Hi, the education ministry is putting out a framework tender for its vocational college workshops, and I want us in it with a six-axis collaborative robot arm. Trainees will load lathes and mills with it while standing next to it, with no fence. Plan on 300 a year. It has to carry 10 kg, gripper included, at a reach of 1,350 mm from the shoulder axis to the tool axis. Every joint should turn at least 140° each way from its middle, at 150°/s or better, and the tool should come back to the same spot within ±0.1 mm. Keep it under 45 kg, because two people lift it onto its stand.

The stand has four M10 threads and two 8 mm dowels, all on a 185 mm circle. Grippers come with the ISO 9409-1-50-4-M6 pattern and an eight-pin M8 plug that wants 24 V at 1 A. The control cabinet is a separate job; it gives you 48 V, 500 W on average and 2 kW at peak, plus a two-channel stop. The workshops run from 0 to 45 °C with dust and coolant splashes, so IP54, and nothing on the outside may catch a sleeve. If the power goes or somebody hits the stop, the arm stays up and the gripper keeps its part. ISO 10218-1 and ISO/TS 15066 apply. The tender scores repair heavily: a college technician must be able to change any one joint on site.

The arm should cost us less than €11,000 to build. We're a machining and assembly shop. Tooling money for the whole arm stops at €80,000, and four fitters do all the assembly.

**Design reasoning**

**What the stretched arm asks**

The worst case is the arm held out level. The payload alone puts 10 × 9.81 × 1.35 = 132 N m on the shoulder, and everything beyond the shoulder adds to that. So the links are aluminium and the drives get smaller toward the hand.

I choose a turning base, three parallel axes (shoulder, elbow, wrist 1) and two short wrist axes square to each other. The reach is 647 + 600 + 103 = 1,350 mm. An elbow in a fork would keep both links in one plane, but with tubes of 118 and 80 mm folded by 140° they would overlap for about 145 mm from the pivot. I put the forearm 124 mm to the side instead, so the tubes pass with 124 − 59 − 40 = 25 mm between them.

My mass estimate gives 261 N m at the shoulder and 109 N m at the elbow, still to be tested. A load centred 45 mm off the tool face can be turned to stand 1,420 mm out, which adds up to 98 × 0.07 = 7 N m to each.

**Six joints from four sizes**

Planetary gearboxes are cheaper, but at full reach one arcminute of play at J1 moves the tool by at least 1,350 × 0.00029 = 0.39 mm, against ±0.1 mm allowed. I take strain wave reducers of 100 to 1 with built-in crossed roller bearings. The flexspline is held and the circular spline drives the output, so the real ratio is 101.

J1 and J2 get size 32. Its rated 178 N m is for running without pause at 2,000 rpm; the permitted mean load is 281 N m and the peak 433 N m. The motor needs 261 / (101 × 0.65) = 4.0 N m of its lasting 4.3, or 4.1 with the load turned outward. At 178°/s it turns at 178 / 6 × 101 = 2,996 rpm, just inside its 3,000.

Using size 32 at the elbow too would save a variant. But its reducer, motor and brake weigh 2.6 kg more than those of size 25, which adds 2.6 × 9.81 × 0.647 = 17 N m at the shoulder. That makes 278 N m, and 285 with the load turned outward, which is over the permitted 281. So J3 gets size 25, with 109 N m against a permitted mean of 140.

At J4 a load on the tool face can sit 139 mm off the axis: 13.6 N m, plus 1.6 N m for the wrist 2 link. Size 14 permits 14 N m, so J4 takes size 17. J5 and J6 share size 14, which lets them share all their made parts but limits loads that stand far off the face.

All joints have the same stack on one hollow axis: output flange, reducer, adapter plate, frameless motor, brake plate, brake, two encoders, drive board and cap. There are only two sizes of drive board. Six torque sensors would strain the cost aim, so contact is sensed from motor current and from the difference between the two encoders.

Each brake sits on the motor shaft, where the gearing multiplies it. At J2, 5 × 101 = 505 N m holds 261; at J3, 2.5 × 101 = 252 N m holds 109.

**Links and couplings**

The upper arm is 118 × 4 mm drawn 6061 tube and the forearm 80 × 3.5 mm. Stress hardly matters: at the joints' peak torques it is about 12 and 15 MPa in the thinned mouths. Stiffness decides. A 10 kg load bends the upper tube enough to lower the tool by 0.27 mm; the forearm's tube used there would give 1.0 mm. A cast upper arm with a 5 mm wall would weigh nearly a quarter more and need a long core. Turned ends are bonded into the tubes over 34.5 mm.

Every joint plugs into the next piece with a spigot in a collar, held by radial screws under a rubber band. An outside bolt flange would be easier to reach, but it would stand proud and catch sleeves. A 3 mm dowel in a notch lets each coupling go together one way only.

**Making 300 a year**

The housings, elbow and base have cored, branching shapes. Cut from solid, one large housing would start as a block of nearly 13 kg. Die casting would need six dies, which the tooling money won't bear. I use sand-cast A356 and machine the seats, collars, rims and holes.

The adapter and brake plates, flanges, shafts and tube ends are mostly round, so they are turned and then drilled; that suits our shop. The encoder plates have ears and are milled. The output flanges are 7075 for their threads, and the shafts are 42CrMo4, whose seal lands still have to be specified as hardened. The caps carry bosses, grooves and a sloping rim, and at 1,800 a year they justify four simple moulds, drafted by 1°. The small lead clamps are sintered PA12, which needs no tool.

Reducers, motors, brakes, encoders, bearings, shaft seals and connectors are bought.

**Getting power to the hand**

Outside cables would catch sleeves. Slip rings would allow endless turning, which nobody asks for, and would add wear and cost. So three wires run through a cable tube in each joint: supply, return and a bus cable. J6 needs only the last two. A clamp on the board and a rubber bush at the output take the pull, and the lead twists between them. The wires drop from 2.8 to 1.8 mm at the elbow's board, behind a 15 A fuse.

The bus cable carries two further 48 V feeds. One is opened by the stop and alone feeds brakes and gate drivers, so all brakes close whatever the controllers do. The other stays live for encoders, controllers and gripper. The cabinet has to provide both.

Against dust and splashes, a PTFE ring on an O-ring seals each running gap, bands cover the coupling screws, except one M3 beside each of the caps of J1 to J3, and foam lies under each cap. Two lip seals on each motor shaft keep the grease in the reducer.

**Building it and opening it again**

The fitters build each joint as a module on the bench, test it, and store its zero, taken from dowel and notch, on its own board. The arm then goes up from the base: wires fed through one by one, spigot in, screws, band. Leads are plugged and clamped with each joint in mid-range, and the caps go on last. To change a joint, the technician opens the caps, unclamps and unplugs the leads, rolls the bands aside and undoes two couplings.

**Where it stands against the brief**

- 10 kg at 1,350 mm: missed for tall loads. By estimate J2 holds 268 of its permitted 281 N m and J3 116 of 140, but J2's margin of 5% isn't shown until the links are weighed. J5 takes 10 kg only with its centre within 45 mm of the tool face, and 7 kg at 100 mm. The controller holds to those limits. The next reducer is 80 mm across and the wrist housing 77. J5 must get size 17 in a wider housing, which lengthens the wrist and adds load at J2 and J3, so reach and both joints' margins have to be worked out again.
- Travel: met, ±160° at the elbow and ±175° elsewhere, limited by the controller. There are no hard stops, so a control fault could overtwist the leads. A torn lead could make the gripper drop its part, so each joint needs a buffered stop, to be worked out; ±175° may shrink for it. Near the ends of J2's travel the elbow hangs below the foot, so the stand must leave room there.
- Speed: met, 178°/s at the slowest joints.
- ±0.1 mm: to be tested.
- Under 45 kg: not shown. The 38.5 kg given is a similar arm's, so our parts have to be added up and the first arm weighed.
- Stand and tool patterns: met in their circles, 185 and 50 mm. The dowel holes still need H7 on the drawings, and the buyer must confirm the stand's angles. Gripper supply: laid out for 24 V at 1.5 A, to be tested.
- 500 W average and 2 kW peak: missed as laid out, with 48 × (10 + 1.2 + 0.7) = 571 W and 48 × 41.9 = 2,011 W. The controller must hold the motors to 8.5 and 39.7 A, to be tested on real cycles.
- IP54, and 0 to 45 °C: to be tested. J2 uses up to 95% of its motor's lasting torque in the worst pose, so heat there comes first: that torque has to be worked out for 45 °C. Oil in coolant swells the EPDM bands, so they must be NBR.
- Nothing to catch a sleeve: missed at the two connectors. The connector on the base stands 14.5 mm out of its boss and the tool socket 10.5 mm out of its collar, plugs not counted. Both need smooth covers that take in their plugs; the shape has to be worked out from the plugs' lengths and the bends of their cables. The hanging upper arm's flare, 62.5 mm in radius there, passes only 196 − 62.5 − 123 = 10.5 mm outside the bare base connector, measured from J1's axis, so the controller bars poses that would strike its plug or cover. The screw heads are sunk. On a 1.5 mm spot face, socket-head M10 screws would stand 8.5 mm above the foot, so their counterbores go 10.5 mm into its 20 mm. The three M3 heads beside the caps would stand 0.5 mm proud in counterbores of 2.5 mm, so theirs are 3.25 mm deep.
- Arm stays up and gripper holds: met in a stop, on brake torque and supply layout, provided the cabinet keeps the standing feed alive. Open in a power cut: the brakes hold the arm, but the cabinet is promised without a reserve and the gripper would lose its feed. So a sealed box of our own beside the cabinet backs that feed with a 48 V battery of 100 Wh. The feed takes up to 48 × 1.2 = 58 W, so the battery lasts barely an hour once it has aged to 60% of its capacity, before cold and losses. The brief sets no end, so the gripper must hold without power, or the buyer must say how long is enough.
- ISO 10218-1 and ISO/TS 15066: to be tested, above all contact force, since there are no torque sensors. The tubes pass 25 mm apart, where ISO 13854 asks 100 mm for a hand, so a wider offset or a force limit there has to be worked out.
- Joint change on site: met by the couplings. The forearm is bonded into the elbow, so those two are replaced together.
- Lead life: to be tested. The wrist leads twist ±175° over only about 100 mm. That is 1,750° per metre, far above common torsion ratings, so a lead rated for it or a longer free length must be found.
- 300 a year with four fitters: to be tested on the first batch.
- €11,000 and €80,000: not costed, nor is the battery box. Shared modules, sand casting, turned parts and the missing torque sensors serve them.

Size 17 at J5, the buffered stops, the connector covers and the battery box are not in the model below yet. All four hold up its release: J5 because it alters the castings, the rest because trainees stand beside the arm.

design.py (build123d, millimetres) builds the pieces and their assembly, and ends with product, the parts list, where each made piece names the folder of its shop programs. Its other words: bodies: what moves as one, the first standing still; joins: how the copies of a body hold; joints: a tree, each at 0 in the pose drawn; couples: gears, screws, belts and cables; cables: drawn only; order: each copy with the way it comes from, and how far; show: about six seconds of the product at work; stands: false if it is held, hung or bolted down; mounted: what a wall, door or bench holds; yearly: how many are made in a year; spec: the ratings, loads, sizes and flows of such a product; drives: what moves each axis; tools: tool points with their payload; unit: two parts of one bought reducer or screw; tolerances: datums, sizes and fits that matter, by piece. Part 1 of 3:

FILE: design.py
"""Six-axis collaborative arm, 10 kg at 1350 mm."""

import math
from functools import cache
from types import SimpleNamespace

from build123d import *


class Sizes(SimpleNamespace):
    """A named set of sizes."""

    __hash__, __eq__ = object.__hash__, object.__eq__


# ---------------------------------------------------------------- links and pose
SHOULDER_HEIGHT = 163
UPPER_ARM = 647
FOREARM = 600
ELBOW_OFFSET = 124  # upper arm to forearm, sideways
UPPER_ARM_RISE, FOREARM_RISE, TOOL_DIP = 45, 37, 50  # degrees from level

# ---------------------------------------------------------------- fits and fasteners
GAP = 0.5  # running gap between a housing and the next collar
SLIP = 0.04  # play of a spigot or pilot
FLAT_PLAY, HUB_FLOAT = 0.2, 0.6  # the brake hub floats on the shaft's flats: across them, and along them each way
BOND = 0.05  # play of a seat with retaining compound
LAP_BOND = 0.15  # play of an epoxy lap
PILOT_PLAY = 0.08  # of the adapter plate in the housing
CAM_PLAY = 0.02  # of the wave generator's pilot and the reducer's two h7 pilots
RING_GRIP, RING_PLAY = 0.01, 0.02  # a bearing's inner ring on the ground motor shaft (k5), its outer ring in aluminium (G7)
SOFT_GRIP = 0.3  # interference of a rubber-cased seal or a ribbed bush
BAND_STRETCH = 0.015  # a band is drawn with its free bore and its fitted outside; its sleeve is really as thick as `skin`
LEAD, BREAK = 0.5, 0.3  # lead-in chamfer, broken edge
SEAM_BREAK = 0.2  # of the turned edges along a seam or beside a band
PITCH = {2: 0.4, 2.5: 0.45, 3: 0.5, 4: 0.7, 5: 0.8, 6: 1}
CLEAR = {2: 2.4, 2.5: 2.9, 3: 3.4, 4: 4.5, 5: 5.5}
HEAD = {2: 3.8, 2.5: 4.5, 3: 5.5, 4: 7, 5: 8.5}  # ISO 4762
COUNTERBORE = {2: 4.3, 2.5: 5, 3: 6, 4: 8, 5: 10}
KEY = {2: 1.5, 2.5: 2, 3: 2.5, 4: 3, 5: 4}
SUNK_HEAD, SUNK_KEY, SINK = 2.24, {3: 2, 5: 3}, 0.25  # ISO 10642; the heads lie this far under the band
PILLAR_FLATS, PILLAR_STUD, STUD_RELIEF = {3: 5.5, 4: 7}, {3: 6, 4: 8}, 1  # a stud is as long as its plate is thick, so the seat under it is relieved
WASHER = {3: (3.2, 7, 0.5), 4: (4.3, 9, 0.8)}  # nylon: bore, outside, thickness
DOWEL, DOWEL_LENGTH, DOWEL_IN, NOTCH_PLAY = 3, 6, 3, 0.03  # ISO 2338 m6, pressed in by half; it enters a notch in the mating piece
SCREW_LENGTHS = (4, 5, 6, 8, 10, 12, 16, 20, 25, 30, 35, 40, 45, 50)

# ---------------------------------------------------------------- couplings: a spigot in a collar, a dowel that clocks it, radial screws, a band over them
# row: of screws and dowel, from the collar's root; key: the dowel's angle, between two screws
C151 = Sizes(outer=151, band=14, skin=2, bore=135, hollow=114, screw=5, length=16, count=16, row=6.5, key=90)
C118 = Sizes(outer=118, band=9, skin=2, bore=106, hollow=93, screw=3, length=10, count=24, row=4, key=90)
C86 = Sizes(outer=86, band=9, skin=1.5, bore=75, hollow=62, screw=3, length=10, count=16, row=4, key=90)
C75 = Sizes(outer=75, band=9.5, skin=1.5, bore=64, screw=3, length=10, count=8, row=4.5, key=102)
for c in (C151, C118, C86, C75):
    c.collar_d, c.collar, c.spigot_d = c.outer - 2 * c.skin, c.band - GAP, c.bore - SLIP
    c.notch = c.collar - c.row + DOWEL / 2 + GAP
BAND_PLAY = 0.3
CLOCK_SCREW, CLOCK_SCREW_LENGTH = 3, 10  # one odd screw stands beside the cap in the shoulder and elbow couplings

# ---------------------------------------------------------------- what the joints of one class share
LARGE = Sizes(
    name="large", front=(30, 42, 7), rear=(30, 42, 7), tail=(20, 32, 7), shaft_bore=24, head_room=52, land=50, seal=58,
    rotor_collar=55, rotor_seat=51, abutment=33, hub=29, flats=27.5, ring_seat=27, web=6, wave=(35, 41.6, 0.5, 2), wave_force=75, pilot=3, plate=8,
    nose_seal=(30, 37, 4), clip=Sizes(groove=29.2, slot=1.6, thick=1.5, wide=2.3, edge=1.5),
    tube=22, tube_bore=18, tube_flange=(53, 2.5), grip_sink=0, tube_circle=47, tube_screw=(3, 6),
    clamp=Sizes(at=16, long=6, height=8, span=17, sleeve=1.5),
    plate_angles=(20, 110, 200, 290), brake_screw=3, brake_angles=(30, 150, 270), ring=46, ring_height=5, ring_screw_angle=180, reader=(36, 20), reader_screws=(31, 6), feeler=8,
    deck=76, deck_height=8, pad=(45, 8, 2.5), pillar=4, pillar_radius=48, pillar_angles=(45, 135, 225, 315), ear=3, board_pillar=15, board=107, board_hole=22, way=49, notch=45,
    motor_angle=90, signal_angles=(250, 270, 290), wire=2.8, power_plug=(18, 7, 7), bus_plug=(8, 9, 5), motor_plug=(22, 24, 10), plug_inner=15, plug_lead=0.5, bus_inner=32, plug_outer=35, signal_radius=38,
    cap_wall=3.5, groove_depth=1.5, recess=9.5, boss_floor=3)
SMALL = Sizes(
    name="small", front=(15, 24, 5), rear=(17, 26, 5), tail=(10, 19, 5), shaft_bore=12, head_room=30, land=28, seal=35,
    rotor_collar=30, rotor_seat=26, abutment=19.5, hub=16.5, flats=15.5, ring_seat=15, web=4.5, wave=(19.5, 23.6, 0.3, 1), wave_force=30, pilot=2, plate=6,
    nose_seal=(15, 21, 3), clip=Sizes(groove=16.4, slot=1.3, thick=1.2, wide=1.75, edge=1),
    tube=11, tube_bore=8, tube_flange=(33, 1.5), grip_sink=1.5, tube_circle=28, tube_screw=(2, 6),
    clamp=Sizes(at=10, long=5, height=6, span=13, sleeve=1),
    plate_angles=(30, 150, 270), brake_screw=2.5, brake_angles=(60, 180, 300), ring=26, ring_height=4, ring_screw_angle=140, reader=(23, 15), reader_screws=(19.5, 4.2), feeler=4.5,
    deck=50, deck_height=6, pad=None, pillar=3, pillar_radius=30, pillar_angles=(60, 180, 300), ear=2, board_pillar=12, board=68, board_hole=12, way=30, notch=27.5,
    motor_angle=105, signal_angles=(228, 250, 272), wire=1.8, power_plug=(12, 4.2, 4.5), bus_plug=(6, 6, 3), motor_plug=(14, 10.5, 5.5), plug_inner=9.5, plug_lead=1.5, bus_inner=19.5, plug_outer=22, signal_radius=20.5,
    cap_wall=3, groove_depth=1, recess=7.5, boss_floor=2)
SEAL_WIDTH, BOARD, CAM_SCREWS, HEAD_RELIEF, AIR_GAP = 4, 1.6, 4, 1, 0.6
DIAPHRAGM_RELIEF, SEAL_FLOOR, SEAL_SINK, NOSE_GAP = 1, 1, 0.3, 0.6  # behind the flexspline; behind the motor's seal; the nose seal under the wave washer; at the shaft's nose
CLIP_PLAY, CLIP_GAP = 0.05, 2  # a circlip's end play, and the gap between its ends
CLAMP_SCREW, SLEEVE_SQUEEZE, BOARD_NUT = 2, 0.25, Sizes(hole=3.7, shank=1.5, body=5.5, height=1.5)
for k in (LARGE, SMALL):
    k.spread = (k.power_plug[1] + k.bus_plug[1]) / 2 + 0.5  # from the bus plug to the power plug on each side of it
    k.motor_seal, k.tube_pilot = (k.land, k.seal, SEAL_WIDTH), k.nose_seal[1]
    k.shank = k.clip.slot + k.clip.edge + (k.rear[0] - k.hub) / 2  # the rear bearing's seat runs on past the bearing by this much, circlip and lead-in included
    k.clamp.channel = k.wire + 2 * k.clamp.sleeve * (1 - SLEEVE_SQUEEZE)
    k.clamp.sleeve_long = k.clamp.long + 1
TUBE_SCREW_ANGLES = (60, 180, 300)
READER_SCREW, READER_SCREW_LENGTH, READER_THREAD, READ_GAP = 2, 6, 4, 0.3  # each reader is set on a feeler and tightened from above, with the encoder plate in place
RING_HUB, RING_HUB_HEIGHT, RING_SCREW, RING_SCREW_LENGTH, RING_SCREW_HEIGHT = 7, 2.8, 2, 3, 1.5  # an encoder ring's hub: over its bore, height, set screw
SIGNAL_WIRE, ENCODER_PLUG, BRAKE_PLUG = 1.4, (6, 8, 3), (6, 4, 3)
PLUG_FAN, WRIST_OUTLET_FAN = 40, 85  # degrees by which the power plugs spread from the lead clamp
BUSH_COLLAR, BUSH_SHANK, BUSH_WALL = 1.5, 6, 0.9
RATIO, EFFICIENCY = 100, 0.65

# ---------------------------------------------------------------- the four joint sizes
# z runs along the joint's axis from the side port's centre line: the output is below, the cap above, the port at +x
J32 = Sizes(
    size=32, kit=LARGE, barrel=152, end=86, port=96, port_coupling=C151, port_spigot=22, clock=92, blend=16, rim=61.5, top=100, lip=9, cap=146, cap_edge=7, cap_radius=64.5,
    groove_pitch=9.5, groove=4.5, field={-1: 30, 0: 42, 1: 50, 2: 55}, short_grooves=(4, 5), short_half=34,
    chamber=143, window=(17, 50, 36), stock=2.5, out=C151, out_spigot=22, cone=0, hollow=C151.hollow, flange_web=7,
    gear=142, gear_length=42, spline=110, spline_height=14, cup=81, cam=14, cam_pilot=34, cam_circle=42, cam_screw=4, gear_circle=132, spline_circle=100, gear_screw=5, gear_count=12, spline_count=12, o_rings=(86, 118, 1.5), adapter=7,
    motor=115, stack=25, coil=6.5, stator_bore=87, rotor_bore=72, motor_pilot=111, slots=24, poles=28, phase_wire=3.2, plate_radius=64.5,
    brake=84, brake_height=24, brake_circle=76, brake_torque=5, ring_screw_angle=0, deck_pillar=30, cap_pillar=75)
J25 = Sizes(
    size=25, kit=LARGE, barrel=120, end=67, port=68, port_coupling=C118, port_spigot=15.5, clock=64.5, blend=7.5, rim=49, top=80, lip=8, cap=117, cap_edge=5.5, cap_radius=48,
    groove_pitch=6, groove=3, field={-2: 22, -1: 32, 0: 40, 1: 44, 2: 47}, short_grooves=(5, 6), short_half=25,
    chamber=112, window=(14, 42, 28), stock=2, out=C118, out_spigot=13.5, cone=0, hollow=0, flange_web=6,
    gear=110, gear_length=34, spline=85, spline_height=10, cup=63.5, cam=11, cam_pilot=32, cam_circle=38, cam_screw=3, gear_circle=102, spline_circle=77, gear_screw=4, gear_count=12, spline_count=12, o_rings=(67, 90, 1.5), adapter=6,
    motor=85, stack=18, coil=5.5, stator_bore=63, rotor_bore=51, motor_pilot=82, slots=18, poles=20, phase_wire=2, plate_radius=49.5,
    brake=76, brake_height=19, brake_circle=68, brake_torque=2.5, ring_screw_angle=180, deck_pillar=25, cap_pillar=10)
WRIST_DRIVE = dict(
    motor=50, stack=14, coil=4, stator_bore=35, rotor_bore=26, motor_pilot=48, slots=18, poles=20, phase_wire=1.4, plate_radius=30,
    brake=46, brake_height=11, brake_circle=40, brake_torque=0.6, deck_pillar=16, adapter=5, cam_pilot=17, gear_screw=3, spline_count=8, flange_web=5, stock=2,
    groove_pitch=5, groove=2.5, field={-1: 12, 0: 19, 1: 23}, short_grooves=(), short_half=0, cap_radius=30, cap_edge=6.5, lip=7.5, clock=0)
J17 = Sizes(
    size=17, kit=SMALL, barrel=88, end=58, port=50, port_coupling=C86, port_spigot=12.5, blend=5.5, rim=33, top=62, cap=86, cone=13,
    chamber=81, window=(9, 29, 18), out=C75, out_spigot=9, hollow=40, ring_screw_angle=0, cap_pillar=18,
    gear=80, gear_length=26.5, spline=60, spline_height=6.5, cup=43, cam=8, cam_circle=22, cam_screw=2.5, gear_circle=74, gear_count=12, spline_circle=54, o_rings=(45, 64, 1), **WRIST_DRIVE)
J14 = Sizes(
    size=14, kit=SMALL, barrel=77, end=46, port=47.5, port_coupling=C75, port_spigot=9, blend=8, rim=28.5, top=59, cap=75.5, cone=0,
    chamber=71, window=(16.5, 28, 16), out=C75, out_spigot=9, hollow=0, ring_screw_angle=140, cap_pillar=6,
    gear=70, gear_length=23.5, spline=50, spline_height=6, cup=35.5, cam=7, cam_circle=21, cam_screw=2, gear_circle=64, gear_count=8, spline_circle=44, o_rings=(37, 54, 1), **WRIST_DRIVE)
RIM_SLOPE = 14  # every cap sits on a rim that rises toward the port
TAPER = 20  # the barrel narrows to the band over this length
CREASE, CREASE_RUN, CREASE_FROM = 0.6, 8, 57  # on wrists 2 and 3 the taper starts with a step: its depth, its run-out, and the angle at which it leaves the port's blend
GASKET, GASKET_SQUEEZE = 3, 1  # closed-cell foam, deep enough to take up the stack of pillars
CAP_SIDE, LIP_OUT, LIP_WALL, BOSS_WALL, BOSS_SOCKET, SOCKET_CONE, SOCKET_PLAY, DRAFT = 2.5, 2, 3.5, 1.8, 2, 1.3, 0.3, 1
# The joint's outer seal: in a groove of the output flange an O-ring presses a PTFE ring into the housing's bore
SLIDE = Sizes(low=0.7, width=2.1, top=3.5, depth=2.5, thick=1.3, side_play=0.1, cord=1.5)  # heights are above the housing's end
SLIDE_LEAD = Sizes(long=0.6, angle=20, mouth=0.2, crest=0.5)  # the ring's lead-in over the O-ring, twice the squeeze long, and the radii of its edges (ISO 3601-2)


def screw_length(through, d, hold=1.5):
    """The shortest stock screw that passes `through` and holds by `hold` diameters."""
    return next(n for n in SCREW_LENGTHS if n >= through + hold * d - 1e-6)


for j in (J32, J25, J17, J14):  # heights of the stack, from the output to the cap
    k = j.kit
    j.z_stop = -j.end - j.cone - GAP
    j.z_nose = j.z_stop - j.out_spigot
    j.z_spline = -j.end + 1
    j.z_front = j.z_spline - k.front[2]
    j.z_floor = j.z_front - k.wave[3]
    j.z_web = j.z_floor - k.web
    j.z_pilot = j.z_floor - SEAL_SINK - k.nose_seal[2]
    j.z_shaft = j.z_pilot + NOSE_GAP
    j.z_mouth = j.z_web - k.tube_flange[1]
    j.z_grip = j.z_mouth + k.grip_sink
    j.z_cam = j.z_spline + j.cam_screw + 0.5
    j.z_ring = j.z_spline + j.spline_height
    j.z_back = j.z_spline + j.gear_length
    j.z_seat = j.z_back + j.adapter
    j.z_seal = j.z_back + DIAPHRAGM_RELIEF
    j.z_lip = max(j.z_seat, j.z_seal + SEAL_WIDTH + SEAL_FLOOR)
    j.z_land = j.z_lip + 1
    j.z_stack = j.z_seat + 1 + j.coil
    j.z_shoulder = j.z_stack + j.stack
    j.z_rotor, j.z_rotor_top = j.z_stack - 2, j.z_shoulder + 2
    j.z_collar = j.z_rotor - (2 if j.rotor_bore > k.rotor_seat else 0)
    j.z_shelf = j.z_shoulder + j.coil + 1 + k.pilot
    j.z_brake = j.z_shelf + k.plate
    j.z_groove = j.z_brake + k.clip.thick + CLIP_PLAY - k.clip.slot
    j.z_hub = j.z_brake + j.brake_height
    j.z_deck = j.z_brake + j.deck_pillar
    j.z_deck_top = j.z_deck + k.deck_height
    j.z_tip = j.z_deck_top + k.ring_height
    j.z_board = j.z_deck + k.ear + k.board_pillar
    j.z_post = j.z_board + BOARD if j.cap_radius == k.pillar_radius else j.z_brake
    j.z_boss = j.z_post + j.cap_pillar
    j.plate_d = 2 * j.plate_radius + HEAD[k.pillar] + 3
    j.gear_screw_length = screw_length(j.z_seat - j.z_ring, j.gear_screw)
    j.spline_screw_length = screw_length(j.flange_web, j.gear_screw)
    j.cam_screw_length = screw_length(j.cam, j.cam_screw, 1.2)
    j.brake_screw_length = screw_length(j.brake_height - k.brake_screw, k.brake_screw, 2)
    k.clamp.screw_length = screw_length(k.clamp.height + BOARD, CLAMP_SCREW, 1)
    k.plate_screw_length = screw_length(k.plate, k.pillar)
    k.short_screw_length = screw_length(k.boss_floor + WASHER[k.pillar][2], k.pillar, 1)

SHOULDER_OFFSET = J32.port + C151.band + J32.end
WRIST_1_OFFSET = J17.end + J17.cone + C75.band + J14.port
WRIST_2_OFFSET = J14.end + C75.band + J14.port

# ---------------------------------------------------------------- base
FOOT_D, FOOT_HEIGHT, NECK_FILLET, NECK_SEAM = 216, 20, 3, 59.5
FOOT_SOLE = FOOT_D - 2 * BREAK  # a turned chamfer rises from here, and runs on under the boss
NECK_TOP = SHOULDER_HEIGHT - J32.end - C151.band
BASE_FLOOR, FOOT_RELIEF, BASE_ROOM = 9, (150, 1), 130
FOOT_CIRCLE, FOOT_HOLE, FOOT_SPOT, FOOT_DOWEL = 185, 11, (20, 10.5), 8  # four M10, their heads sunk, and two dowels
BOSS_WIDTH, BOSS_TOP, BOSS_EDGE = 38, 46, 3
INLET_HEIGHT, INLET_THREAD, INLET_PITCH, INLET_DEPTH, INLET_FLATS, INLET_PIN_RADIUS = 27, 22, 1.5, 12, 32, 5.5
BASE_LOOP = 36  # half the side of the lead's slack turn in the base
EARTH_BOSS, EARTH_SEAT, EARTH_SCREW, EARTH_SCREW_LENGTH = 12, 14, 4, 8
TERMINAL = Sizes(hole=4.3, ring=8.5, thick=0.8, neck=3.4, start=7.8, length=10.5, barrel=4, sleeve=4.9)  # DIN 46237, M4, 2.5 mm2
SEAM = (0.6, 0.4)  # width and depth

# ---------------------------------------------------------------- tubes and elbow
UPPER_TUBE, UPPER_WALL, FLARE_END, FLARE_SLANT, FLARE_COVE = 118, 4, 134, 5, 20
FORE_TUBE, FORE_WALL, FORE_FLARE, FORE_COVE = 80, 3.5, 9, 4
# A tube and its ends are painted before they are bonded, so a hairline stays between them
FLARE_LIP, LAP, LAP_BORE, END_WALL = 2, 35, 1, 3.5  # bonded ends
ELBOW_PORT, ELBOW_WALL, ELBOW_SECTIONS = 65.5, 5, 5
ELBOW_ROOT = ELBOW_OFFSET - J25.end - C118.band
UPPER_TUBE_LENGTH = UPPER_ARM - J25.port - C118.band - FLARE_END
FORE_TUBE_START = ELBOW_PORT + C86.band + FORE_FLARE
FORE_TUBE_LENGTH = FOREARM - J17.port - C86.band - FORE_FLARE - FORE_TUBE_START

# ---------------------------------------------------------------- tool end, measured down from the J5 axis
TOOL_FACE, TOOL_STEP, TOOL_BACK, TOOL_FLOOR, TOOL_SEAM, TOOL_SOCKET = 94, 88, 85, 79, 63, 74
TOOL_RIM, TOOL_RECESS, TOOL_RECESS_DEPTH, TOOL_CIRCLE, TOOL_THREAD, TOOL_DOWEL = 63, 31.5, 10, 50, 6, 6  # ISO 9409-1-50-4-M6
TOOL_PILOT, TOOL_SCREWS, TOOL_SCREW_RADIUS, TOOL_SCREW_LENGTH, TOOL_KEY = 40, 8, 26, 12, 11
TOOL_BOARD, TOOL_PILLAR, TOOL_PILLAR_RADIUS, TOOL_PILLAR_ANGLES = 60, 10, 25.5, (0, 90, 270)
SOCKET_THREAD, SOCKET_PITCH, SOCKET_SEAT, SOCKET_SPOT, SOCKET_TIP, SOCKET_TAIL = 8, 1, 37, 10, 48, 29
PORT_PLUG, PORT_PLUG_AT, PORT_WIRE = (6, 10, 3), -5, 2.4
TOOL_LOOP, TOOL_LOOP_LEVEL, TOOL_PLUGS_AT = 17, 61.5, (4, -13)  # the leads' slack turns, and where the plugs from J6 stand


# ================================================================ sketches and places that many pieces use
def section(*corners):
    """Half a section through (diameter, z) corners; a third number is a chamfer, or a radius if negative."""
    with BuildSketch(Plane.XZ) as half:
        Polygon(*[(d / 2, z) for d, z, *_ in corners], align=None)
        for d, z, *edge in corners:
            if edge:
                corner = half.vertices().sort_by_distance((d / 2, z))[0]
                chamfer(corner, edge[0]) if edge[0] > 0 else fillet(corner, -edge[0])
    return half.sketch


def ring_section(bore, outer, low, high, edge=0):
    edge = (edge,) if edge else ()
    return section((outer, low, *edge), (outer, high, *edge), (bore, high, *edge), (bore, low, *edge))


def spaced(count, half_step=False):
    return [(n + half_step / 2) * 360 / count for n in range(count)]


def around(radius, angles, z=0, down=False, aside=0):
    """Places on a circle; their z points up, or down."""
    return [Rot(0, 0, a) * Pos(radius, aside, z) * Rot(180 * down, 0, 0) for a in angles]


def radial(c, radius):
    """Places of a coupling's screws, z outward. A coupling's origin is the root of its collar."""
    return [Rot(0, 0, a) * Pos(radius, 0, c.row) * Rot(0, 90, 0) for a in spaced(c.count, True)]


def dowel_place(c):
    """Where a coupling's dowel leaves the spigot, z outward."""
    return Rot(0, 0, c.key) * Pos(c.bore / 2, 0, c.row) * Rot(0, 90, 0)


def side_port(distance):
    """A coupling that looks along +x, its own x toward the cap."""
    return Location(Plane((distance, 0, 0), x_dir=(0, 0, 1), z_dir=(1, 0, 0)))


def rim_plane(j, above=0):
    slope = math.radians(RIM_SLOPE)
    return Plane((0, 0, j.rim), x_dir=(math.cos(slope), 0, math.sin(slope)), z_dir=(-math.sin(slope), 0, math.cos(slope))).offset(above)


def drill(places, d, depth):
    """Holes into the part that is being built, each against the z of its place."""
    with Locations(*places):
        Cylinder(d / 2, depth, align=(Align.CENTER, Align.CENTER, Align.MAX), mode=Mode.SUBTRACT)


def break_mouths(places, d):
    """Breaks the edges of holes in the part that is being built."""
    with Locations(*places):
        Cone(d / 2, d / 2 + BREAK, BREAK, align=(Align.CENTER, Align.CENTER, Align.MAX), mode=Mode.SUBTRACT)


def thread_depth(d, screw_in):
    return screw_in + 2 * PITCH[d]


@cache
def countersunk_hole(c):
    mouth, clear, wall = SUNK_HEAD * c.screw + 2 * SINK, CLEAR[c.screw], (c.collar_d - c.bore) / 2
    with BuildPart() as hole:
        revolve(section((0, 1), (mouth + 2, 1), (clear, (clear - mouth) / 2), (clear, -wall - 1), (0, -wall - 1)), Axis.Z)
    return hole.part


def collar_holes(c, at):
    """Countersunk holes, and the notch for the dowel."""
    add([at * p * countersunk_hole(c) for p in radial(c, c.collar_d / 2)], mode=Mode.SUBTRACT)
    with Locations(at * Rot(0, 0, c.key) * Pos(c.bore / 2 - 1, 0, c.collar - c.notch)):
        Box((c.outer - c.bore) / 2 + 1, DOWEL + NOTCH_PLAY, c.notch, align=(Align.MIN, Align.CENTER, Align.MIN), mode=Mode.SUBTRACT)


def spigot_threads(c, at):
    """(places, thread, depth) in a spigot."""
    return [at * p for p in radial(c, c.bore / 2)], c.screw, thread_depth(c.screw, c.length + 2 * SINK - (c.collar_d - c.bore) / 2)


def clock_seat(j):
    return j.port_coupling.outer / 2 - CLOCK_SCREW - SINK


def clock_thread(j, at):
    c = j.port_coupling
    return [at * Pos(c.bore / 2, 0, j.clock - j.port) * Rot(0, 90, 0)], CLOCK_SCREW, 9


def collar_section(c):
    return section((c.collar_d, -1), (c.collar_d, c.collar, BREAK), (0, c.collar), (0, -1))


def collar_bore_section(c, spigot):
    deep = c.collar - spigot - GAP
    return section((0, deep), (c.bore, deep), (c.bore, c.collar - LEAD), (c.bore + 2 * LEAD, c.collar), (0, c.collar))


def lean(height, degrees=DRAFT):
    """What draft adds to a diameter over a height."""
    return 2 * height * math.tan(math.radians(degrees))


# ================================================================ housings and caps
def housing_bore_section(j):
    high = j.top + 10
    return section((0, -j.end), (j.gear + 2 * LEAD, -j.end), (j.gear, -j.end + LEAD), (j.gear, j.z_seat), (j.motor, j.z_seat, LEAD), (j.motor, j.z_shoulder),
                   (j.motor_pilot, j.z_shoulder), (j.motor_pilot, j.z_shelf, LEAD), (j.chamber, j.z_shelf), (j.chamber, high), (0, high))


@cache
def housing_skin(j):
    """Barrel and side port with the blend between them."""
    mouth, high = j.port_coupling.outer, j.top + 10
    with BuildPart() as skin:
        revolve(Rot(0, 0, 180) * section((0, -j.end), (mouth, -j.end), (j.barrel, TAPER - j.end), (j.barrel, high), (0, high)), Axis.Z)
        with BuildSketch(Plane.YZ):
            Circle(mouth / 2)
        extrude(amount=j.port)
        fillet([e for e in skin.edges() if e.geom_type not in (GeomType.CIRCLE, GeomType.LINE)], j.blend)
        if j is J14:
            z = TAPER - j.end
            step = section((j.barrel + 2 * CREASE, z + CREASE), (j.barrel - 2 * CREASE, z - CREASE), (j.barrel - CREASE, z - CREASE_RUN), (j.barrel + 2 * CREASE, z - CREASE_RUN))
            revolve(Rot(0, 0, CREASE_FROM) * step, Axis.Z, 360 - 2 * CREASE_FROM, mode=Mode.SUBTRACT)
    return skin.part


@cache
def port_room(j, reach):
    """The cored room in the side port, with the window through which the wires leave the barrel."""
    low, high, wide = j.window
    with BuildPart() as room:
        with BuildSketch(Plane.YZ):
            Circle(j.port_coupling.bore / 2 - j.stock)
        extrude(amount=reach)
        Cylinder(j.barrel / 2, 2 * j.barrel, rotation=(0, 0, 180), mode=Mode.SUBTRACT)
        with BuildSketch(Plane.YZ.offset(j.chamber / 2 - 8)):
            with Locations((0, (low + high) / 2)):
                RectangleRounded(wide, high - low, 4)
        extrude(amount=j.barrel / 2 - j.chamber / 2 + 9)
    return room.part


def housing_threads(j):
    k = j.kit
    return [(around(j.gear_circle / 2, spaced(j.gear_count, True), j.z_seat, down=True), j.gear_screw, thread_depth(j.gear_screw, j.gear_screw_length - j.z_seat + j.z_ring)),
            (around(j.plate_radius, k.plate_angles, j.z_shelf), k.pillar, thread_depth(k.pillar, k.plate_screw_length - k.plate))]


def stud_reliefs(j):
    return around(j.cap_radius, j.kit.pillar_angles, j.z_shelf), CLEAR[j.kit.pillar], STUD_RELIEF


@cache
def make_housing(j):
    c, port = j.port_coupling, side_port(j.port)
    with BuildPart() as housing:
        add(housing_skin(j))
        split(bisect_by=rim_plane(j), keep=Keep.BOTTOM)
        revolve(port * collar_section(c), Axis.X)
        add(port_room(j, j.port), mode=Mode.SUBTRACT)
        revolve(port * collar_bore_section(c, j.port_spigot), Axis.X, mode=Mode.SUBTRACT)
        revolve(Rot(0, 0, 180) * housing_bore_section(j), Axis.Z, mode=Mode.SUBTRACT)
        collar_holes(c, port)
        for holes in (*housing_threads(j), stud_reliefs(j)):
            drill(*holes)
        if j.clock:
            drill([Pos(j.clock, 0, j.top)], COUNTERBORE[CLOCK_SCREW], j.top - clock_seat(j))
            drill([Pos(j.clock, 0, j.top)], CLEAR[CLOCK_SCREW], j.top - c.bore / 2 + 1)
    return housing.part


def cap_grooves(j):
    """Parallel grooves that leave a plain field in the middle and keep clear of the screws."""
    rows, reach = int((j.cap / 2 - j.cap_edge + 1) / j.groove_pitch), j.cap
    screws = [p.position for p in around(j.cap_radius, j.kit.pillar_angles)]
    with BuildSketch(Plane.XY.offset(j.top)) as grooves:
        for row in range(-rows, rows + 1):
            x = row * j.groove_pitch
            near = [p for p in screws if abs(p.X - x) < (j.kit.recess + j.groove) / 2 + 1]
            if abs(row) in j.short_grooves:
                runs = [(-j.short_half, j.short_half)]
            elif row in j.field:
                runs = [(j.field[row], reach), (-reach, -j.field[row])]
            elif near and not j.short_grooves:
                stop = abs(near[0].Y) - j.kit.recess
                runs = [(-stop, stop)] if stop > 0 else [(-stop, reach), (-reach, stop)]
            else:
                runs = [(-reach, reach)]
            for a, b in runs:
                with Locations((x, (a + b) / 2)):
                    SlotCenterToCenter(b - a, j.groove, rotation=90)
    return grooves.sketch


def drafted(d, z_at, low, high, edge=0):
    """Half a section that is d across at z_at and widens downward by the draft."""
    return Rot(0, 0, 180) * section((0, low), (d + lean(z_at - low), low), (d + lean(z_at - high), high, *((-edge,) if edge else ())), (0, high))


@cache
def cap_socket(k):
    """Its coned mouth finds a pillar's top and centres the cap."""
    d = 2 * (PILLAR_FLATS[k.pillar] / math.sqrt(3) + SOCKET_PLAY)
    with BuildPart() as socket:
        revolve(section((0, 0), (d, 0), (d, SOCKET_CONE - BOSS_SOCKET), (d + 2 * SOCKET_CONE, -BOSS_SOCKET), (0, -BOSS_SOCKET)), Axis.Z)
    return socket.part


@cache
def cap_room(j):
    k = j.kit
    inner, ceiling = j.cap - 2 * CAP_SIDE, j.top - k.cap_wall
    boss = k.recess + 2 * BOSS_WALL
    with BuildPart() as room:
        revolve(drafted(j.barrel + 2 * LIP_OUT - 2 * LIP_WALL, j.rim, 0, j.top), Axis.Z)
        split(bisect_by=rim_plane(j, j.lip - CAP_SIDE), keep=Keep.BOTTOM)
        revolve(drafted(inner, j.top, 0, ceiling, j.cap_edge - CAP_SIDE), Axis.Z)
        with BuildSketch(Plane.XY.offset(j.z_boss - BOSS_SOCKET)):  # screw bosses, run into the wall where they stand close to it
            with Locations(*around(j.cap_radius, k.pillar_angles)):
                if inner / 2 - j.cap_radius - boss / 2 < 1.2:
                    with Locations((boss / 2, 0)):
                        SlotCenterToCenter(boss, boss)
                else:
                    Circle(boss / 2)
        extrude(amount=j.top - j.z_boss + BOSS_SOCKET, taper=-DRAFT, mode=Mode.SUBTRACT)
        add([p * cap_socket(k) for p in around(j.cap_radius, k.pillar_angles, j.z_boss)])
    return room.part


@cache
def cap_skin(j):
    k, seat = j.kit, GASKET - GASKET_SQUEEZE
    with BuildPart() as skin:
        revolve(drafted(j.barrel + 2 * LIP_OUT, j.rim, 0, j.top), Axis.Z)
        split(bisect_by=rim_plane(j, j.lip), keep=Keep.BOTTOM)
        fillet(skin.faces().sort_by(Axis.Z)[-1].edges(), LIP_OUT * 0.75)
        revolve(drafted(j.cap, j.top, 0, j.top, j.cap_edge), Axis.Z)
        split(bisect_by=rim_plane(j, seat), keep=Keep.TOP)
        extrude(cap_grooves(j), amount=-k.groove_depth, mode=Mode.SUBTRACT)
        with BuildSketch(Plane.XY.offset(j.z_boss + k.boss_floor)):
            with Locations(*around(j.cap_radius, k.pillar_angles)):
                Circle(k.recess / 2)
        extrude(amount=j.top - j.z_boss, taper=-DRAFT, mode=Mode.SUBTRACT)
    return skin.part


@cache
def make_cap(j):
    k = j.kit
    with BuildPart() as cap:
        add(cap_skin(j))
        add(cap_room(j), mode=Mode.SUBTRACT)
        drill(around(j.cap_radius, k.pillar_angles, j.z_boss + k.boss_floor), CLEAR[k.pillar], k.boss_floor)
    return cap.part


def gasket_sizes(j):
    """Half axes of the gasket's outer and inner edge."""
    stretch = 1 / math.cos(math.radians(RIM_SLOPE))
    return [(r * stretch, r) for r in (j.barrel / 2 + 0.5, j.chamber / 2)]


@cache
def make_cap_gasket(j):
    outer, inner = gasket_sizes(j)
    with BuildPart() as gasket:
        with BuildSketch():
            Ellipse(*outer)
            Ellipse(*inner, mode=Mode.SUBTRACT)
        extrude(amount=GASKET)
    return gasket.part


@cache
def make_band(c):
    with BuildPart() as band:
        revolve(ring_section(c.collar_d * (1 - BAND_STRETCH), c.outer, 0, c.band - BAND_PLAY), Axis.Z)
    return band.part


# ================================================================ the made pieces inside a joint
def out_coupling(j):
    """The coupling that a joint's output flange goes into."""
    return Pos(0, 0, j.z_stop - j.out.collar)


def output_flange_section(j):
    k, c = j.kit, j.out
    spigot, land, root, pocket = c.spigot_d, j.gear - 2 * GAP, j.gear - 2 * SLIDE.depth, k.front[1] + RING_PLAY
    low, high, top = SLIDE.low - j.end, SLIDE.low + SLIDE.width - j.end, SLIDE.top - j.end
    if j.cone:  # wrist 1 narrows to the next band
        stop = [(c.collar_d, j.z_stop), (c.collar_d, j.z_stop + GAP), (c.outer, j.z_stop + GAP), (j.port_coupling.outer, -j.end - 4),
                (j.port_coupling.outer, -j.end - GAP, BREAK), (land, -j.end - GAP)]
    else:
        stop = [(land, j.z_stop)]
    relief = j.z_spline - HEAD_RELIEF  # the wave generator's screw heads turn just above the relief
    mouth = [(k.tube_pilot, j.z_web, BREAK), *[(j.hollow, j.z_web, -2), (j.hollow, j.z_nose, LEAD)] * bool(j.hollow)]  # one bore takes the nose seal and the cable tube's pilot
    return section((spigot, j.z_nose, LEAD), (spigot, j.z_stop), *stop, (land, low), (root, low), (root, high), (land, high), (land, top, BREAK), (j.spline, top, LEAD), (j.spline, j.z_spline),
                   (k.head_room, j.z_spline), (k.head_room, relief), (pocket, relief, BREAK), (pocket, j.z_floor), (k.tube_pilot, j.z_floor, BREAK), *mouth)


def spline_screws(j, z):
    return around(j.spline_circle / 2, spaced(j.spline_count), z, down=True)


def output_flange_threads(j):
    return [spigot_threads(j.out, out_coupling(j)), *([clock_thread(j, out_coupling(j))] if j is J32 else [])]


def tube_screws(j, z):
    return around(j.kit.tube_circle / 2, TUBE_SCREW_ANGLES, z, down=True)


def tube_threads(j):
    d, length = j.kit.tube_screw
    return tube_screws(j, j.z_web), d, thread_depth(d, length - j.kit.tube_flange[1])


@cache
def make_output_flange(j):
    with BuildPart() as flange:
        revolve(output_flange_section(j), Axis.Z)
        drill(spline_screws(j, j.z_nose), CLEAR[j.gear_screw], j.z_spline - j.z_nose)
        drill(spline_screws(j, j.z_nose), COUNTERBORE[j.gear_screw], j.z_spline - j.flange_web - j.z_nose)
        for holes in (*output_flange_threads(j), tube_threads(j)):
            drill(*holes)
        drill([out_coupling(j) * dowel_place(j.out)], DOWEL, DOWEL_IN)
    return flange.part


def slide_ring_section(j):
    """Both mouths have the lead-in, so it goes over its greased O-ring either way round."""
    low, high = SLIDE.low + SLIDE.side_play - j.end, SLIDE.low + SLIDE.width - SLIDE.side_play - j.end
    lead, bore = SLIDE_LEAD, j.gear - 2 * SLIDE.thick
    mouth = bore + lean(lead.long, lead.angle)
    return section((j.gear, low), (j.gear, high), (mouth, high, -lead.mouth), (bore, high - lead.long, -lead.crest), (bore, low + lead.long, -lead.crest), (mouth, low, -lead.mouth))


@cache
def make_slide_ring(j):
    with BuildPart() as ring:
        revolve(slide_ring_section(j), Axis.Z)
    return ring.part


def adapter_plate_section(j):
    """It bears on the flexspline's thick rim alone, and stands clear of the diaphragm, which flexes."""
    k, floor, rim, rise = j.kit, j.z_seal + SEAL_WIDTH, j.spline + 1, j.z_lip - j.z_seat
    boss = [(k.seal + 2 + 2 * rise, j.z_seat), (k.seal + 2, j.z_lip)] * bool(rise)
    return section((j.gear - PILOT_PLAY, j.z_back, BREAK), (j.gear - PILOT_PLAY, j.z_seat, LEAD), *boss, (k.land + 2, j.z_lip), (k.land + 2, floor), (k.seal, floor), (k.seal, j.z_seal, LEAD),
                   (rim, j.z_seal), (rim, j.z_back, BREAK))


def gear_screws(j, z):
    return around(j.gear_circle / 2, spaced(j.gear_count, True), z, down=True)


@cache
def make_adapter_plate(j):
    with BuildPart() as plate:
        revolve(adapter_plate_section(j), Axis.Z)
        drill(gear_screws(j, j.z_back), CLEAR[j.gear_screw], j.adapter)
    return plate.part


def motor_shaft_section(j):
    k = j.kit
    front, rear, flange, z_rear, tip = k.front[0] + RING_GRIP, k.rear[0] + RING_GRIP, j.z_cam + j.cam, j.z_brake - k.rear[2], j.z_hub + k.ring_height
    groove = [(rear, j.z_groove), (k.clip.groove, j.z_groove), (k.clip.groove, j.z_groove + k.clip.slot), (rear, j.z_groove + k.clip.slot)]
    return section((front, j.z_shaft, LEAD), (front, j.z_spline), (j.cam_pilot - CAM_PLAY, j.z_spline, BREAK), (j.cam_pilot - CAM_PLAY, flange), (k.land, flange, LEAD),
                   (k.land, j.z_land), (k.rotor_collar, j.z_land), (k.rotor_collar, j.z_collar), (k.rotor_seat - BOND, j.z_collar), (k.rotor_seat - BOND, j.z_rotor_top, LEAD),
                   (k.abutment, j.z_rotor_top, -1), (k.abutment, z_rear), (rear, z_rear), *groove, (rear, j.z_brake + k.clip.slot + k.clip.edge), (k.hub - SLIP, j.z_brake + k.shank),
                   (k.hub - SLIP, j.z_hub, BREAK), (k.ring_seat - RING_PLAY, j.z_hub), (k.ring_seat - RING_PLAY, tip, BREAK), (k.shaft_bore, tip, BREAK), (k.shaft_bore, j.z_shaft, BREAK))


def cam_screws(j, z):
    return around(j.cam_circle / 2, spaced(CAM_SCREWS), z, down=True)


def motor_shaft_threads(j):
    return cam_screws(j, j.z_cam + j.cam), j.cam_screw, thread_depth(j.cam_screw, j.cam_screw_length - j.cam)


@cache
def make_motor_shaft(j):
    k = j.kit
    with BuildPart() as shaft:
        revolve(motor_shaft_section(j), Axis.Z)
        with BuildSketch(Plane.XY.offset(j.z_brake + k.shank)):  # two flats drive the brake hub
            Circle(k.hub)
            Rectangle(3 * k.hub, k.flats - FLAT_PLAY, mode=Mode.SUBTRACT)
        extrude(amount=j.brake_height - k.shank, mode=Mode.SUBTRACT)
        drill(*motor_shaft_threads(j))
    return shaft.part


def rotor_hub_section(j=J32):
    seat, bore = j.rotor_bore - BOND, j.kit.rotor_seat
    return section((seat + 4, j.z_collar, BREAK), (seat + 4, j.z_rotor), (seat, j.z_rotor), (seat, j.z_rotor_top, LEAD), (bore, j.z_rotor_top, BREAK), (bore, j.z_collar, LEAD))


@cache
def make_rotor_hub():
    with BuildPart() as hub:
        revolve(rotor_hub_section(), Axis.Z)
    return hub.part


def cable_tube_section(j):
    """A pilot and a screwed flange set it square in the output flange, and the nose seal seats on the pilot; its far end slides in the tail bearing."""
    k = j.kit
    flange, pilot, seat, z_tail = k.tube_flange[0], k.tube_pilot - SLIP, k.tail[0] - RING_PLAY, j.z_deck_top - k.tail[2] - GAP
    recess = [(k.tail[0] + GAP, j.z_grip), (k.tail[0] + GAP, j.z_mouth)] * bool(k.grip_sink)  # for the grip bush's collar
    return section((flange, j.z_mouth, BREAK), (flange, j.z_web), (pilot, j.z_web), (pilot, j.z_pilot, BREAK), (k.tube, j.z_pilot), (k.tube, z_tail), (seat, z_tail),
                   (seat, j.z_tip, BREAK), (k.tube_bore, j.z_tip, BREAK), (k.tube_bore, j.z_grip, BREAK), *recess)


@cache
def make_cable_tube(j):
    k = j.kit
    with BuildPart() as tube:
        revolve(cable_tube_section(j), Axis.Z)
        drill(tube_screws(j, j.z_mouth), CLEAR[k.tube_screw[0]], k.tube_flange[1])
    return tube.part


def brake_plate_section(j):
    """Its origin is the face that seats on the housing's shelf."""
    k = j.kit
    pilot, pocket, floor = j.motor_pilot - SLIP, k.rear[1] + RING_PLAY, k.plate - k.rear[2]
    return section((pilot, -k.pilot, LEAD), (pilot, 0), (j.plate_d, 0, BREAK), (j.plate_d, k.plate, BREAK), (pocket, k.plate, BREAK), (pocket, floor),
                   (k.rear[1] - 3, floor), (k.rear[1] - 3, -k.pilot, BREAK))


def coil_radius(j):
    return (j.motor_pilot + j.stator_bore) / 4


def lead_slot(j):
    """Inner end, outer end and width of the slot for the motor's leads; their plug passes it edgewise."""
    wide = 3 * j.phase_wire + 3
    outer = max(coil_radius(j) + 2, j.kit.way - wide / 2)
    return min(coil_radius(j) + 1, outer + wide - j.kit.motor_plug[1]), outer, wide


def brake_plate_threads(j):
    k = j.kit
    holes = [(around(j.brake_circle / 2, k.brake_angles, k.plate), k.brake_screw, k.plate + k.pilot), (around(k.pillar_radius, k.pillar_angles, k.plate), k.pillar, k.plate + k.pilot)]
    return holes + ([(around(j.cap_radius, k.pillar_angles, k.plate), k.pillar, k.plate)] if j.cap_radius != k.pillar_radius else [])


@cache
def make_brake_plate(j):
    k, (inner, outer, wide) = j.kit, lead_slot(j)
    with BuildPart() as plate:
        revolve(brake_plate_section(j), Axis.Z)
        drill(around(j.plate_radius, k.plate_angles, k.plate), CLEAR[k.pillar], k.plate)
        for holes in brake_plate_threads(j):
            drill(*holes)
        with BuildSketch():
            with Locations(*around((inner + outer) / 2, [k.motor_angle])):
                SlotCenterToCenter(outer - inner, wide)
        extrude(amount=k.plate, both=True, mode=Mode.SUBTRACT)
    return plate.part


def reader_screws(k, angle, z=0, down=False):
    radius, aside = k.reader_screws
    return [p for side in (-1, 1) for p in around(radius, [angle], z, down, side * aside)]


def encoder_plate_threads(k):
    return reader_screws(k, k.signal_angles[2], k.deck_height), READER_SCREW, k.deck_height


def feeler_window(k):
    """Over the gap between the motor encoder's ring and its reader."""
    return around(k.ring / 2, k.signal_angles[:1], k.deck_height)


def heat_step(k):
    """Its inner edge and its top."""
    return k.ring / 2 + 1, k.ear + k.board_pillar - k.pad[2]


def encoder_plate_outline(k):
    ear = 2 * PILLAR_FLATS[k.pillar] - 2
    with BuildSketch() as outline:
        Circle(k.deck / 2)
        with Locations(*around(k.pillar_radius / 2, k.pillar_angles)):
            SlotCenterToCenter(k.pillar_radius, ear)
        fillet([v for v in outline.vertices() if abs(math.hypot(v.X, v.Y) - k.deck / 2) < 0.01 and abs(v.Y) > 0.01], 6)
    return outline.sketch


@cache
def make_encoder_plate(k):
    with BuildPart() as plate:
        extrude(encoder_plate_outline(k), amount=k.ear)
        with BuildSketch(Plane.XY.offset(k.ear)):
            Circle(k.deck / 2 - 0.5)
        extrude(amount=k.deck_height - k.ear)
        with Locations((0, 0, k.deck_height)):
            CounterBoreHole(k.tail[1] / 2 - 1.5, (k.tail[1] + RING_PLAY) / 2, k.tail[2])
        chamfer(plate.edges().filter_by(GeomType.CIRCLE).group_by(Axis.Z)[-1].filter_by(lambda e: abs(e.radius - k.tail[1] / 2) < RING_PLAY and e.is_closed), BREAK)
        drill(around(k.pillar_radius, k.pillar_angles, k.deck_height), CLEAR[k.pillar], k.deck_height)
        drill(*encoder_plate_threads(k))
        drill(reader_screws(k, k.signal_angles[0], k.deck_height), CLEAR[READER_SCREW], k.deck_height)
        drill(feeler_window(k), k.feeler, k.deck_height)
        if k.pad:  # a step under the bridge takes its heat, which the aluminium pillars lead on to the housing
            with BuildSketch(Plane.XY.offset(k.deck_height)):
                Circle(k.deck / 2 - 0.5)
                with Locations((0, heat_step(k)[0])):
                    Rectangle(k.deck, k.deck, align=(Align.CENTER, Align.MIN), mode=Mode.INTERSECT)
            extrude(amount=heat_step(k)[1] - k.deck_height)
    return plate.part


def drive_board_outline(k):
    """Round, with notches for the harness, the motor's leads and the signal leads."""
    with BuildSketch() as outline:
        Circle(k.board / 2)
        for angle, wide in ((0, 2 * k.spread + k.wire + 2), (k.motor_angle, 3 * k.wire + 4), *[(a, 5) for a in k.signal_angles]):
            with Locations(*around(k.notch + 10, [angle])):
                RectangleRounded(20, wide, 1.5, mode=Mode.SUBTRACT)
        Circle(k.board_hole / 2, mode=Mode.SUBTRACT)
    return outline.sketch


@cache
def make_drive_board(k):
    with BuildPart() as board:
        extrude(drive_board_outline(k), amount=BOARD)
        drill(around(k.pillar_radius, k.pillar_angles, BOARD), k.pillar + 0.3, BOARD)
        drill([clamp_place(k) * p for p in clamp_screws(k)], BOARD_NUT.hole, BOARD)
    return board.part


def clamp_place(k):
    """On the drive board, between the cable tube and the plugs."""
    return Pos(-k.clamp.at, 0, BOARD)


def clamp_screws(k, z=0):
    return around(k.clamp.span / 2, (90, 270), z)


@cache
def make_lead_clamp(k):
    """Screwed down on its feet, it squeezes the lead's sleeve against the board, so that no twist or pull reaches the plugs."""
    c = k.clamp
    with BuildPart() as clamp:
        with BuildSketch():
            SlotCenterToCenter(c.span, c.long, rotation=90)
        extrude(amount=c.height)
        with BuildSketch(Plane.YZ) as channel:
            Rectangle(3 * k.wire + 2 * c.sleeve + 1, c.channel, align=(Align.CENTER, Align.MIN))
            fillet(channel.vertices().group_by(Axis.Y)[-1], 1)
        extrude(amount=c.long, both=True, mode=Mode.SUBTRACT)
        drill(clamp_screws(k, c.height), CLEAR[CLAMP_SCREW], c.height)
    return clamp.part


# ================================================================ base, tubes, elbow, tool end
def earth_boss(top):
    return (EARTH_BOSS + lean(top - BASE_FLOOR, 5), BASE_FLOOR, -2), (EARTH_BOSS, top), (0, top)


def earth_thread():
    return [Pos(0, 0, EARTH_SEAT)], EARTH_SCREW, thread_depth(EARTH_SCREW, EARTH_SCREW_LENGTH - TERMINAL.thick)


def base_section():
    c, (relief, deep), (wide, sunk) = C151, FOOT_RELIEF, SEAM
    bore_end, top = NECK_TOP + c.collar - J32.out_spigot - GAP, NECK_TOP + c.collar
    return section((0, deep), (relief, deep), (relief + 2 * deep, 0), (FOOT_D + lean(FOOT_HEIGHT / 2), 0), (FOOT_D - lean(FOOT_HEIGHT / 2), FOOT_HEIGHT, -1),
                   (c.outer + lean(NECK_TOP - FOOT_HEIGHT), FOOT_HEIGHT, -NECK_FILLET), (c.outer + lean(NECK_TOP - NECK_SEAM), NECK_SEAM, SEAM_BREAK), (c.outer - 2 * sunk, NECK_SEAM),
                   (c.outer - 2 * sunk, NECK_SEAM + wide), (c.outer, NECK_SEAM + wide, SEAM_BREAK), (c.outer, NECK_TOP, SEAM_BREAK), (c.collar_d, NECK_TOP), (c.collar_d, top, BREAK), (c.bore, top, LEAD),
                   (c.bore, bore_end), (BASE_ROOM, bore_end), (BASE_ROOM - lean(bore_end - BASE_FLOOR, 2), BASE_FLOOR, -6), *earth_boss(EARTH_SEAT))


def boss_face(reach):
    with BuildSketch(Plane.YZ.offset(reach)) as end:
        Trapezoid(BOSS_WIDTH + lean(BOSS_TOP), BOSS_TOP, 90 - DRAFT, align=(Align.CENTER, Align.MIN))
        fillet(end.vertices().group_by(Axis.Y)[-1], BOSS_EDGE)
    return end.sketch


@cache
def base_boss(reach):
    with BuildPart() as boss:
        extrude(boss_face(reach), amount=C151.bore / 2 - reach)
        chamfer(boss.faces().sort_by(Axis.X)[-1].edges(), BREAK)
        Cylinder(FOOT_RELIEF[0] / 2 + 2, 2 * BASE_FLOOR, mode=Mode.SUBTRACT)
    return boss.part


INLET = Pos(FOOT_D / 2 + 0.5, 0, INLET_HEIGHT) * Rot(0, 90, 0)
BASE_COUPLING = Pos(0, 0, NECK_TOP)


def foot_holes(z, down=False):
    return around(FOOT_CIRCLE / 2, spaced(4, True), z, down)


def foot_dowels(z, down=False):
    return around(FOOT_CIRCLE / 2, (90, 270), z, down)

@cache
def make_base():
    with BuildPart() as base:
        revolve(Rot(0, 0, 180) * base_section(), Axis.Z)
        add(base_boss(INLET.position.X))
        revolve(Rot(0, 0, 180) * section((FOOT_SOLE, 0), (FOOT_SOLE + FOOT_HEIGHT, 0), (FOOT_SOLE + FOOT_HEIGHT, FOOT_HEIGHT / 2)), Axis.Z, mode=Mode.SUBTRACT)
        drill([INLET], INLET_THREAD, INLET_DEPTH + 2)
        drill([INLET], INLET_THREAD - INLET_PITCH, FOOT_D / 2 - BASE_ROOM / 2 + 6)
        with Locations(*foot_holes(FOOT_HEIGHT)):
            CounterBoreHole(FOOT_HOLE / 2, FOOT_SPOT[0] / 2, FOOT_SPOT[1], FOOT_HEIGHT)
        drill(foot_dowels(FOOT_HEIGHT), FOOT_DOWEL, FOOT_HEIGHT)
        break_mouths(foot_holes(FOOT_HEIGHT), FOOT_SPOT[0])
        break_mouths(foot_holes(0, True), FOOT_HOLE)
        break_mouths(foot_dowels(FOOT_HEIGHT) + foot_dowels(0, True), FOOT_DOWEL)
        drill(*earth_thread())
        collar_holes(C151, BASE_COUPLING)
    return base.part


def lap_bore(tube, wall):
    return tube - 2 * wall + LAP_BORE


def shoulder_flare_section():
    """Its origin is that of the coupling it goes into, like the other tube ends."""
    c, end, lap = C151, FLARE_END - J32.port, lap_bore(UPPER_TUBE, UPPER_WALL) - LAP_BOND
    nose, inner = c.collar - J32.port_spigot, lap_bore(UPPER_TUBE, UPPER_WALL) - 2 * END_WALL - 2
    return section((c.spigot_d, nose, LEAD), (c.spigot_d, c.collar), (c.collar_d, c.collar), (c.collar_d, c.band), (c.outer, c.band, SEAM_BREAK), (c.outer, c.band + FLARE_LIP, -1),
                   (UPPER_TUBE, c.band + FLARE_LIP + FLARE_SLANT, -FLARE_COVE), (UPPER_TUBE, end, SEAM_BREAK), (lap, end), (lap, end + LAP - GAP, 1), (inner, end + LAP - GAP, LEAD),
                   (inner, end - 10), (c.hollow, c.collar), (c.hollow, nose, LEAD))


def elbow_sleeve_section():
    c, lap = C118, lap_bore(UPPER_TUBE, UPPER_WALL) - LAP_BOND
    nose, inner, tip = c.collar - J25.port_spigot, lap_bore(UPPER_TUBE, UPPER_WALL) - 2 * END_WALL, c.band + LAP - GAP
    return section((c.spigot_d, nose, LEAD), (c.spigot_d, c.collar), (c.collar_d, c.collar), (c.collar_d, c.band), (lap, c.band), (lap, tip, 1), (inner, tip, LEAD),
                   (inner, c.band + 10), (c.hollow, c.band), (c.hollow, nose, LEAD))


def forearm_end_section():
    c, end, lap = C86, C86.band + FORE_FLARE, lap_bore(FORE_TUBE, FORE_WALL) - LAP_BOND
    nose, inner = c.collar - J17.port_spigot, lap_bore(FORE_TUBE, FORE_WALL) - 2 * END_WALL
    return section((c.spigot_d, nose, LEAD), (c.spigot_d, c.collar), (c.collar_d, c.collar), (c.collar_d, c.band), (c.outer, c.band, SEAM_BREAK), (c.outer, c.band + FLARE_LIP, -1),
                   (FORE_TUBE, c.band + FLARE_LIP + 3, -FORE_COVE), (FORE_TUBE, end, SEAM_BREAK), (lap, end), (lap, end + LAP - GAP, 1), (inner, end + LAP - GAP, LEAD),
                   (inner, end), (c.hollow, c.band), (c.hollow, nose, LEAD))


def tube_end_threads(j):
    return [spigot_threads(j.port_coupling, Pos()), *([clock_thread(j, Pos())] if j.clock else [])]


def tube_end(outline, j):
    with BuildPart() as end:
        revolve(Rot(0, 0, 180) * outline, Axis.Z)
        for holes in tube_end_threads(j):
            drill(*holes)
        drill([dowel_place(j.port_coupling)], DOWEL, DOWEL_IN)
    return end.part


@cache
def make_shoulder_flare():
    return tube_end(shoulder_flare_section(), J32)


@cache
def make_elbow_sleeve():
    return tube_end(elbow_sleeve_section(), J25)


@cache
def make_forearm_end():
    return tube_end(forearm_end_section(), J17)


def tube_section(d, wall, length):
    bore, lap = d - 2 * wall, lap_bore(d, wall)
    return section((d, 0, SEAM_BREAK), (d, length, SEAM_BREAK), (lap, length, BREAK), (lap, length - LAP), (bore, length - LAP), (bore, LAP), (lap, LAP), (lap, 0, BREAK))


@cache
def make_upper_arm_tube():
    with BuildPart() as tube:
        revolve(tube_section(UPPER_TUBE, UPPER_WALL, UPPER_TUBE_LENGTH), Axis.Z)
    return tube.part


@cache
def make_forearm_tube():
    with BuildPart() as tube:
        revolve(tube_section(FORE_TUBE, FORE_WALL, FORE_TUBE_LENGTH), Axis.Z)
    return tube.part


ELBOW_IN, ELBOW_OUT = Pos(0, 0, ELBOW_ROOT), side_port(ELBOW_PORT)


def elbow_rows():
    """(plane, outer, inner diameter) of round sections that fan out from the inner corner of the bend."""
    rows = []
    for n in range(ELBOW_SECTIONS):
        part = n / (ELBOW_SECTIONS - 1)
        sin, cos = math.sin(part * math.pi / 2), math.cos(part * math.pi / 2)
        outer, bore = C118.outer + (C86.outer - C118.outer) * part, C118.bore + (C86.bore - C118.bore) * part - 2 * J25.stock
        away = ELBOW_PORT + (ELBOW_ROOT - ELBOW_PORT) * part
        plane = Plane((ELBOW_PORT - away * cos, 0, ELBOW_ROOT - away * sin), x_dir=(cos, 0, sin), z_dir=(sin, 0, -cos))
        rows.append((plane, outer, bore + (outer - 2 * ELBOW_WALL - bore) * 2 * sin * cos))
    return rows


@cache
def elbow_loft(inside):
    with BuildPart() as bend:
        for plane, outer, inner in elbow_rows():
            with BuildSketch(plane):
                Circle((inner if inside else outer) / 2)
        loft()
    return bend.part


@cache
def make_elbow():
    with BuildPart() as elbow:
        add(elbow_loft(False))
        revolve(ELBOW_IN * collar_section(C118), Axis.Z)
        revolve(ELBOW_OUT * collar_section(C86), Axis.X)
        revolve(ELBOW_IN * collar_bore_section(C118, J25.out_spigot), Axis.Z, mode=Mode.SUBTRACT)
        revolve(ELBOW_OUT * collar_bore_section(C86, J17.port_spigot), Axis.X, mode=Mode.SUBTRACT)
        add(elbow_loft(True), mode=Mode.SUBTRACT)
        collar_holes(C118, ELBOW_IN)
        collar_holes(C86, ELBOW_OUT)
    return elbow.part


SOCKET = Pos(-SOCKET_SEAT, 0, -TOOL_SOCKET) * Rot(0, -90, 0)
TOOL_THREADS, TOOL_PIN = (around(TOOL_CIRCLE / 2, angles, -TOOL_FACE, down=True) for angles in (spaced(4, True), [180]))


def tool_collar_section():
    c, root, (wide, sunk) = C75, J14.z_stop - C75.collar, SEAM
    return section((c.outer, -TOOL_BACK, SEAM_BREAK), (c.outer, -TOOL_SEAM - wide, SEAM_BREAK), (c.outer - 2 * sunk, -TOOL_SEAM - wide), (c.outer - 2 * sunk, -TOOL_SEAM),
                   (c.outer, -TOOL_SEAM, SEAM_BREAK), (c.outer, root, SEAM_BREAK), (c.collar_d, root), (c.collar_d, J14.z_stop, BREAK), (c.bore, J14.z_stop, LEAD), (c.bore, -TOOL_FLOOR),
                   (TOOL_PILOT, -TOOL_FLOOR, BREAK), (TOOL_PILOT, -TOOL_BACK, LEAD))


def tool_screws(z):
    return around(TOOL_SCREW_RADIUS, spaced(TOOL_SCREWS, True), z)


def tool_pillars(z):
    return around(TOOL_PILLAR_RADIUS, TOOL_PILLAR_ANGLES, z)


def tool_dowel(z, out=0):
    return around(TOOL_SCREW_RADIUS + out, [TOOL_KEY], z)


@cache
def make_tool_collar():
    with BuildPart() as collar:
        revolve(tool_collar_section(), Axis.Z)
        collar_holes(C75, out_coupling(J14))
        drill(tool_screws(-TOOL_FLOOR), CLEAR[3], TOOL_BACK - TOOL_FLOOR)
        drill(tool_pillars(-TOOL_FLOOR), 3, TOOL_BACK - TOOL_FLOOR)
        with BuildSketch(Plane.XY.offset(-TOOL_BACK)):  # the flange's dowel has play only toward the pilot
            with Locations(*tool_dowel(0)):
                SlotCenterToCenter(1, DOWEL + NOTCH_PLAY)
        extrude(amount=TOOL_BACK - TOOL_FLOOR, mode=Mode.SUBTRACT)
        drill([SOCKET * Pos(0, 0, 1)], SOCKET_SPOT, 1)
        drill([SOCKET], SOCKET_THREAD, SOCKET_SEAT - SOCKET_TAIL)
    return collar.part


def tool_flange_section():
    pilot, floor = TOOL_PILOT - SLIP, TOOL_RECESS_DEPTH - TOOL_FACE
    return section((TOOL_RIM, -TOOL_FACE, LEAD), (TOOL_RIM, -TOOL_STEP), (C75.outer, -TOOL_STEP, 1), (C75.outer, -TOOL_BACK, SEAM_BREAK), (pilot, -TOOL_BACK), (pilot, -TOOL_FLOOR - 1, LEAD),
                   (0, -TOOL_FLOOR - 1), (0, floor), (TOOL_RECESS, floor), (TOOL_RECESS, -TOOL_FACE, LEAD))


def tool_flange_threads():
    return tool_screws(-TOOL_BACK), 3, TOOL_SCREW_LENGTH - TOOL_BACK + TOOL_FLOOR + 0.8


@cache
def make_tool_flange():
    with BuildPart() as flange:
        revolve(tool_flange_section(), Axis.Z)
        for places, d in ((TOOL_THREADS, TOOL_THREAD), (TOOL_PIN, TOOL_DOWEL)):
            drill(places, d, TOOL_FACE - TOOL_BACK)
            break_mouths(places, d)
        drill(*tool_flange_threads())
        drill(tool_pillars(-TOOL_BACK), CLEAR[3], STUD_RELIEF)
        drill(tool_dowel(-TOOL_BACK), DOWEL, DOWEL_IN)
    return flange.part


@cache
def make_tool_board():
    with BuildPart() as board:
        with BuildSketch():
            Circle(TOOL_BOARD / 2)
        extrude(amount=BOARD)
        drill(tool_pillars(BOARD), 3.3, BOARD)
    return board.part


# ================================================================ bought parts
def o_ring_groove(bore, cord, z, way):
    return ring_section(bore, bore + 2.7 * cord, *sorted((z, z + way * 0.78 * cord)))


def race(j):
    """Diameter, height and half width of the crossed roller race."""
    return (j.spline + j.gear_circle - j.gear_screw) / 2, (j.z_ring + j.z_back) / 2 - 1, j.gear / 60
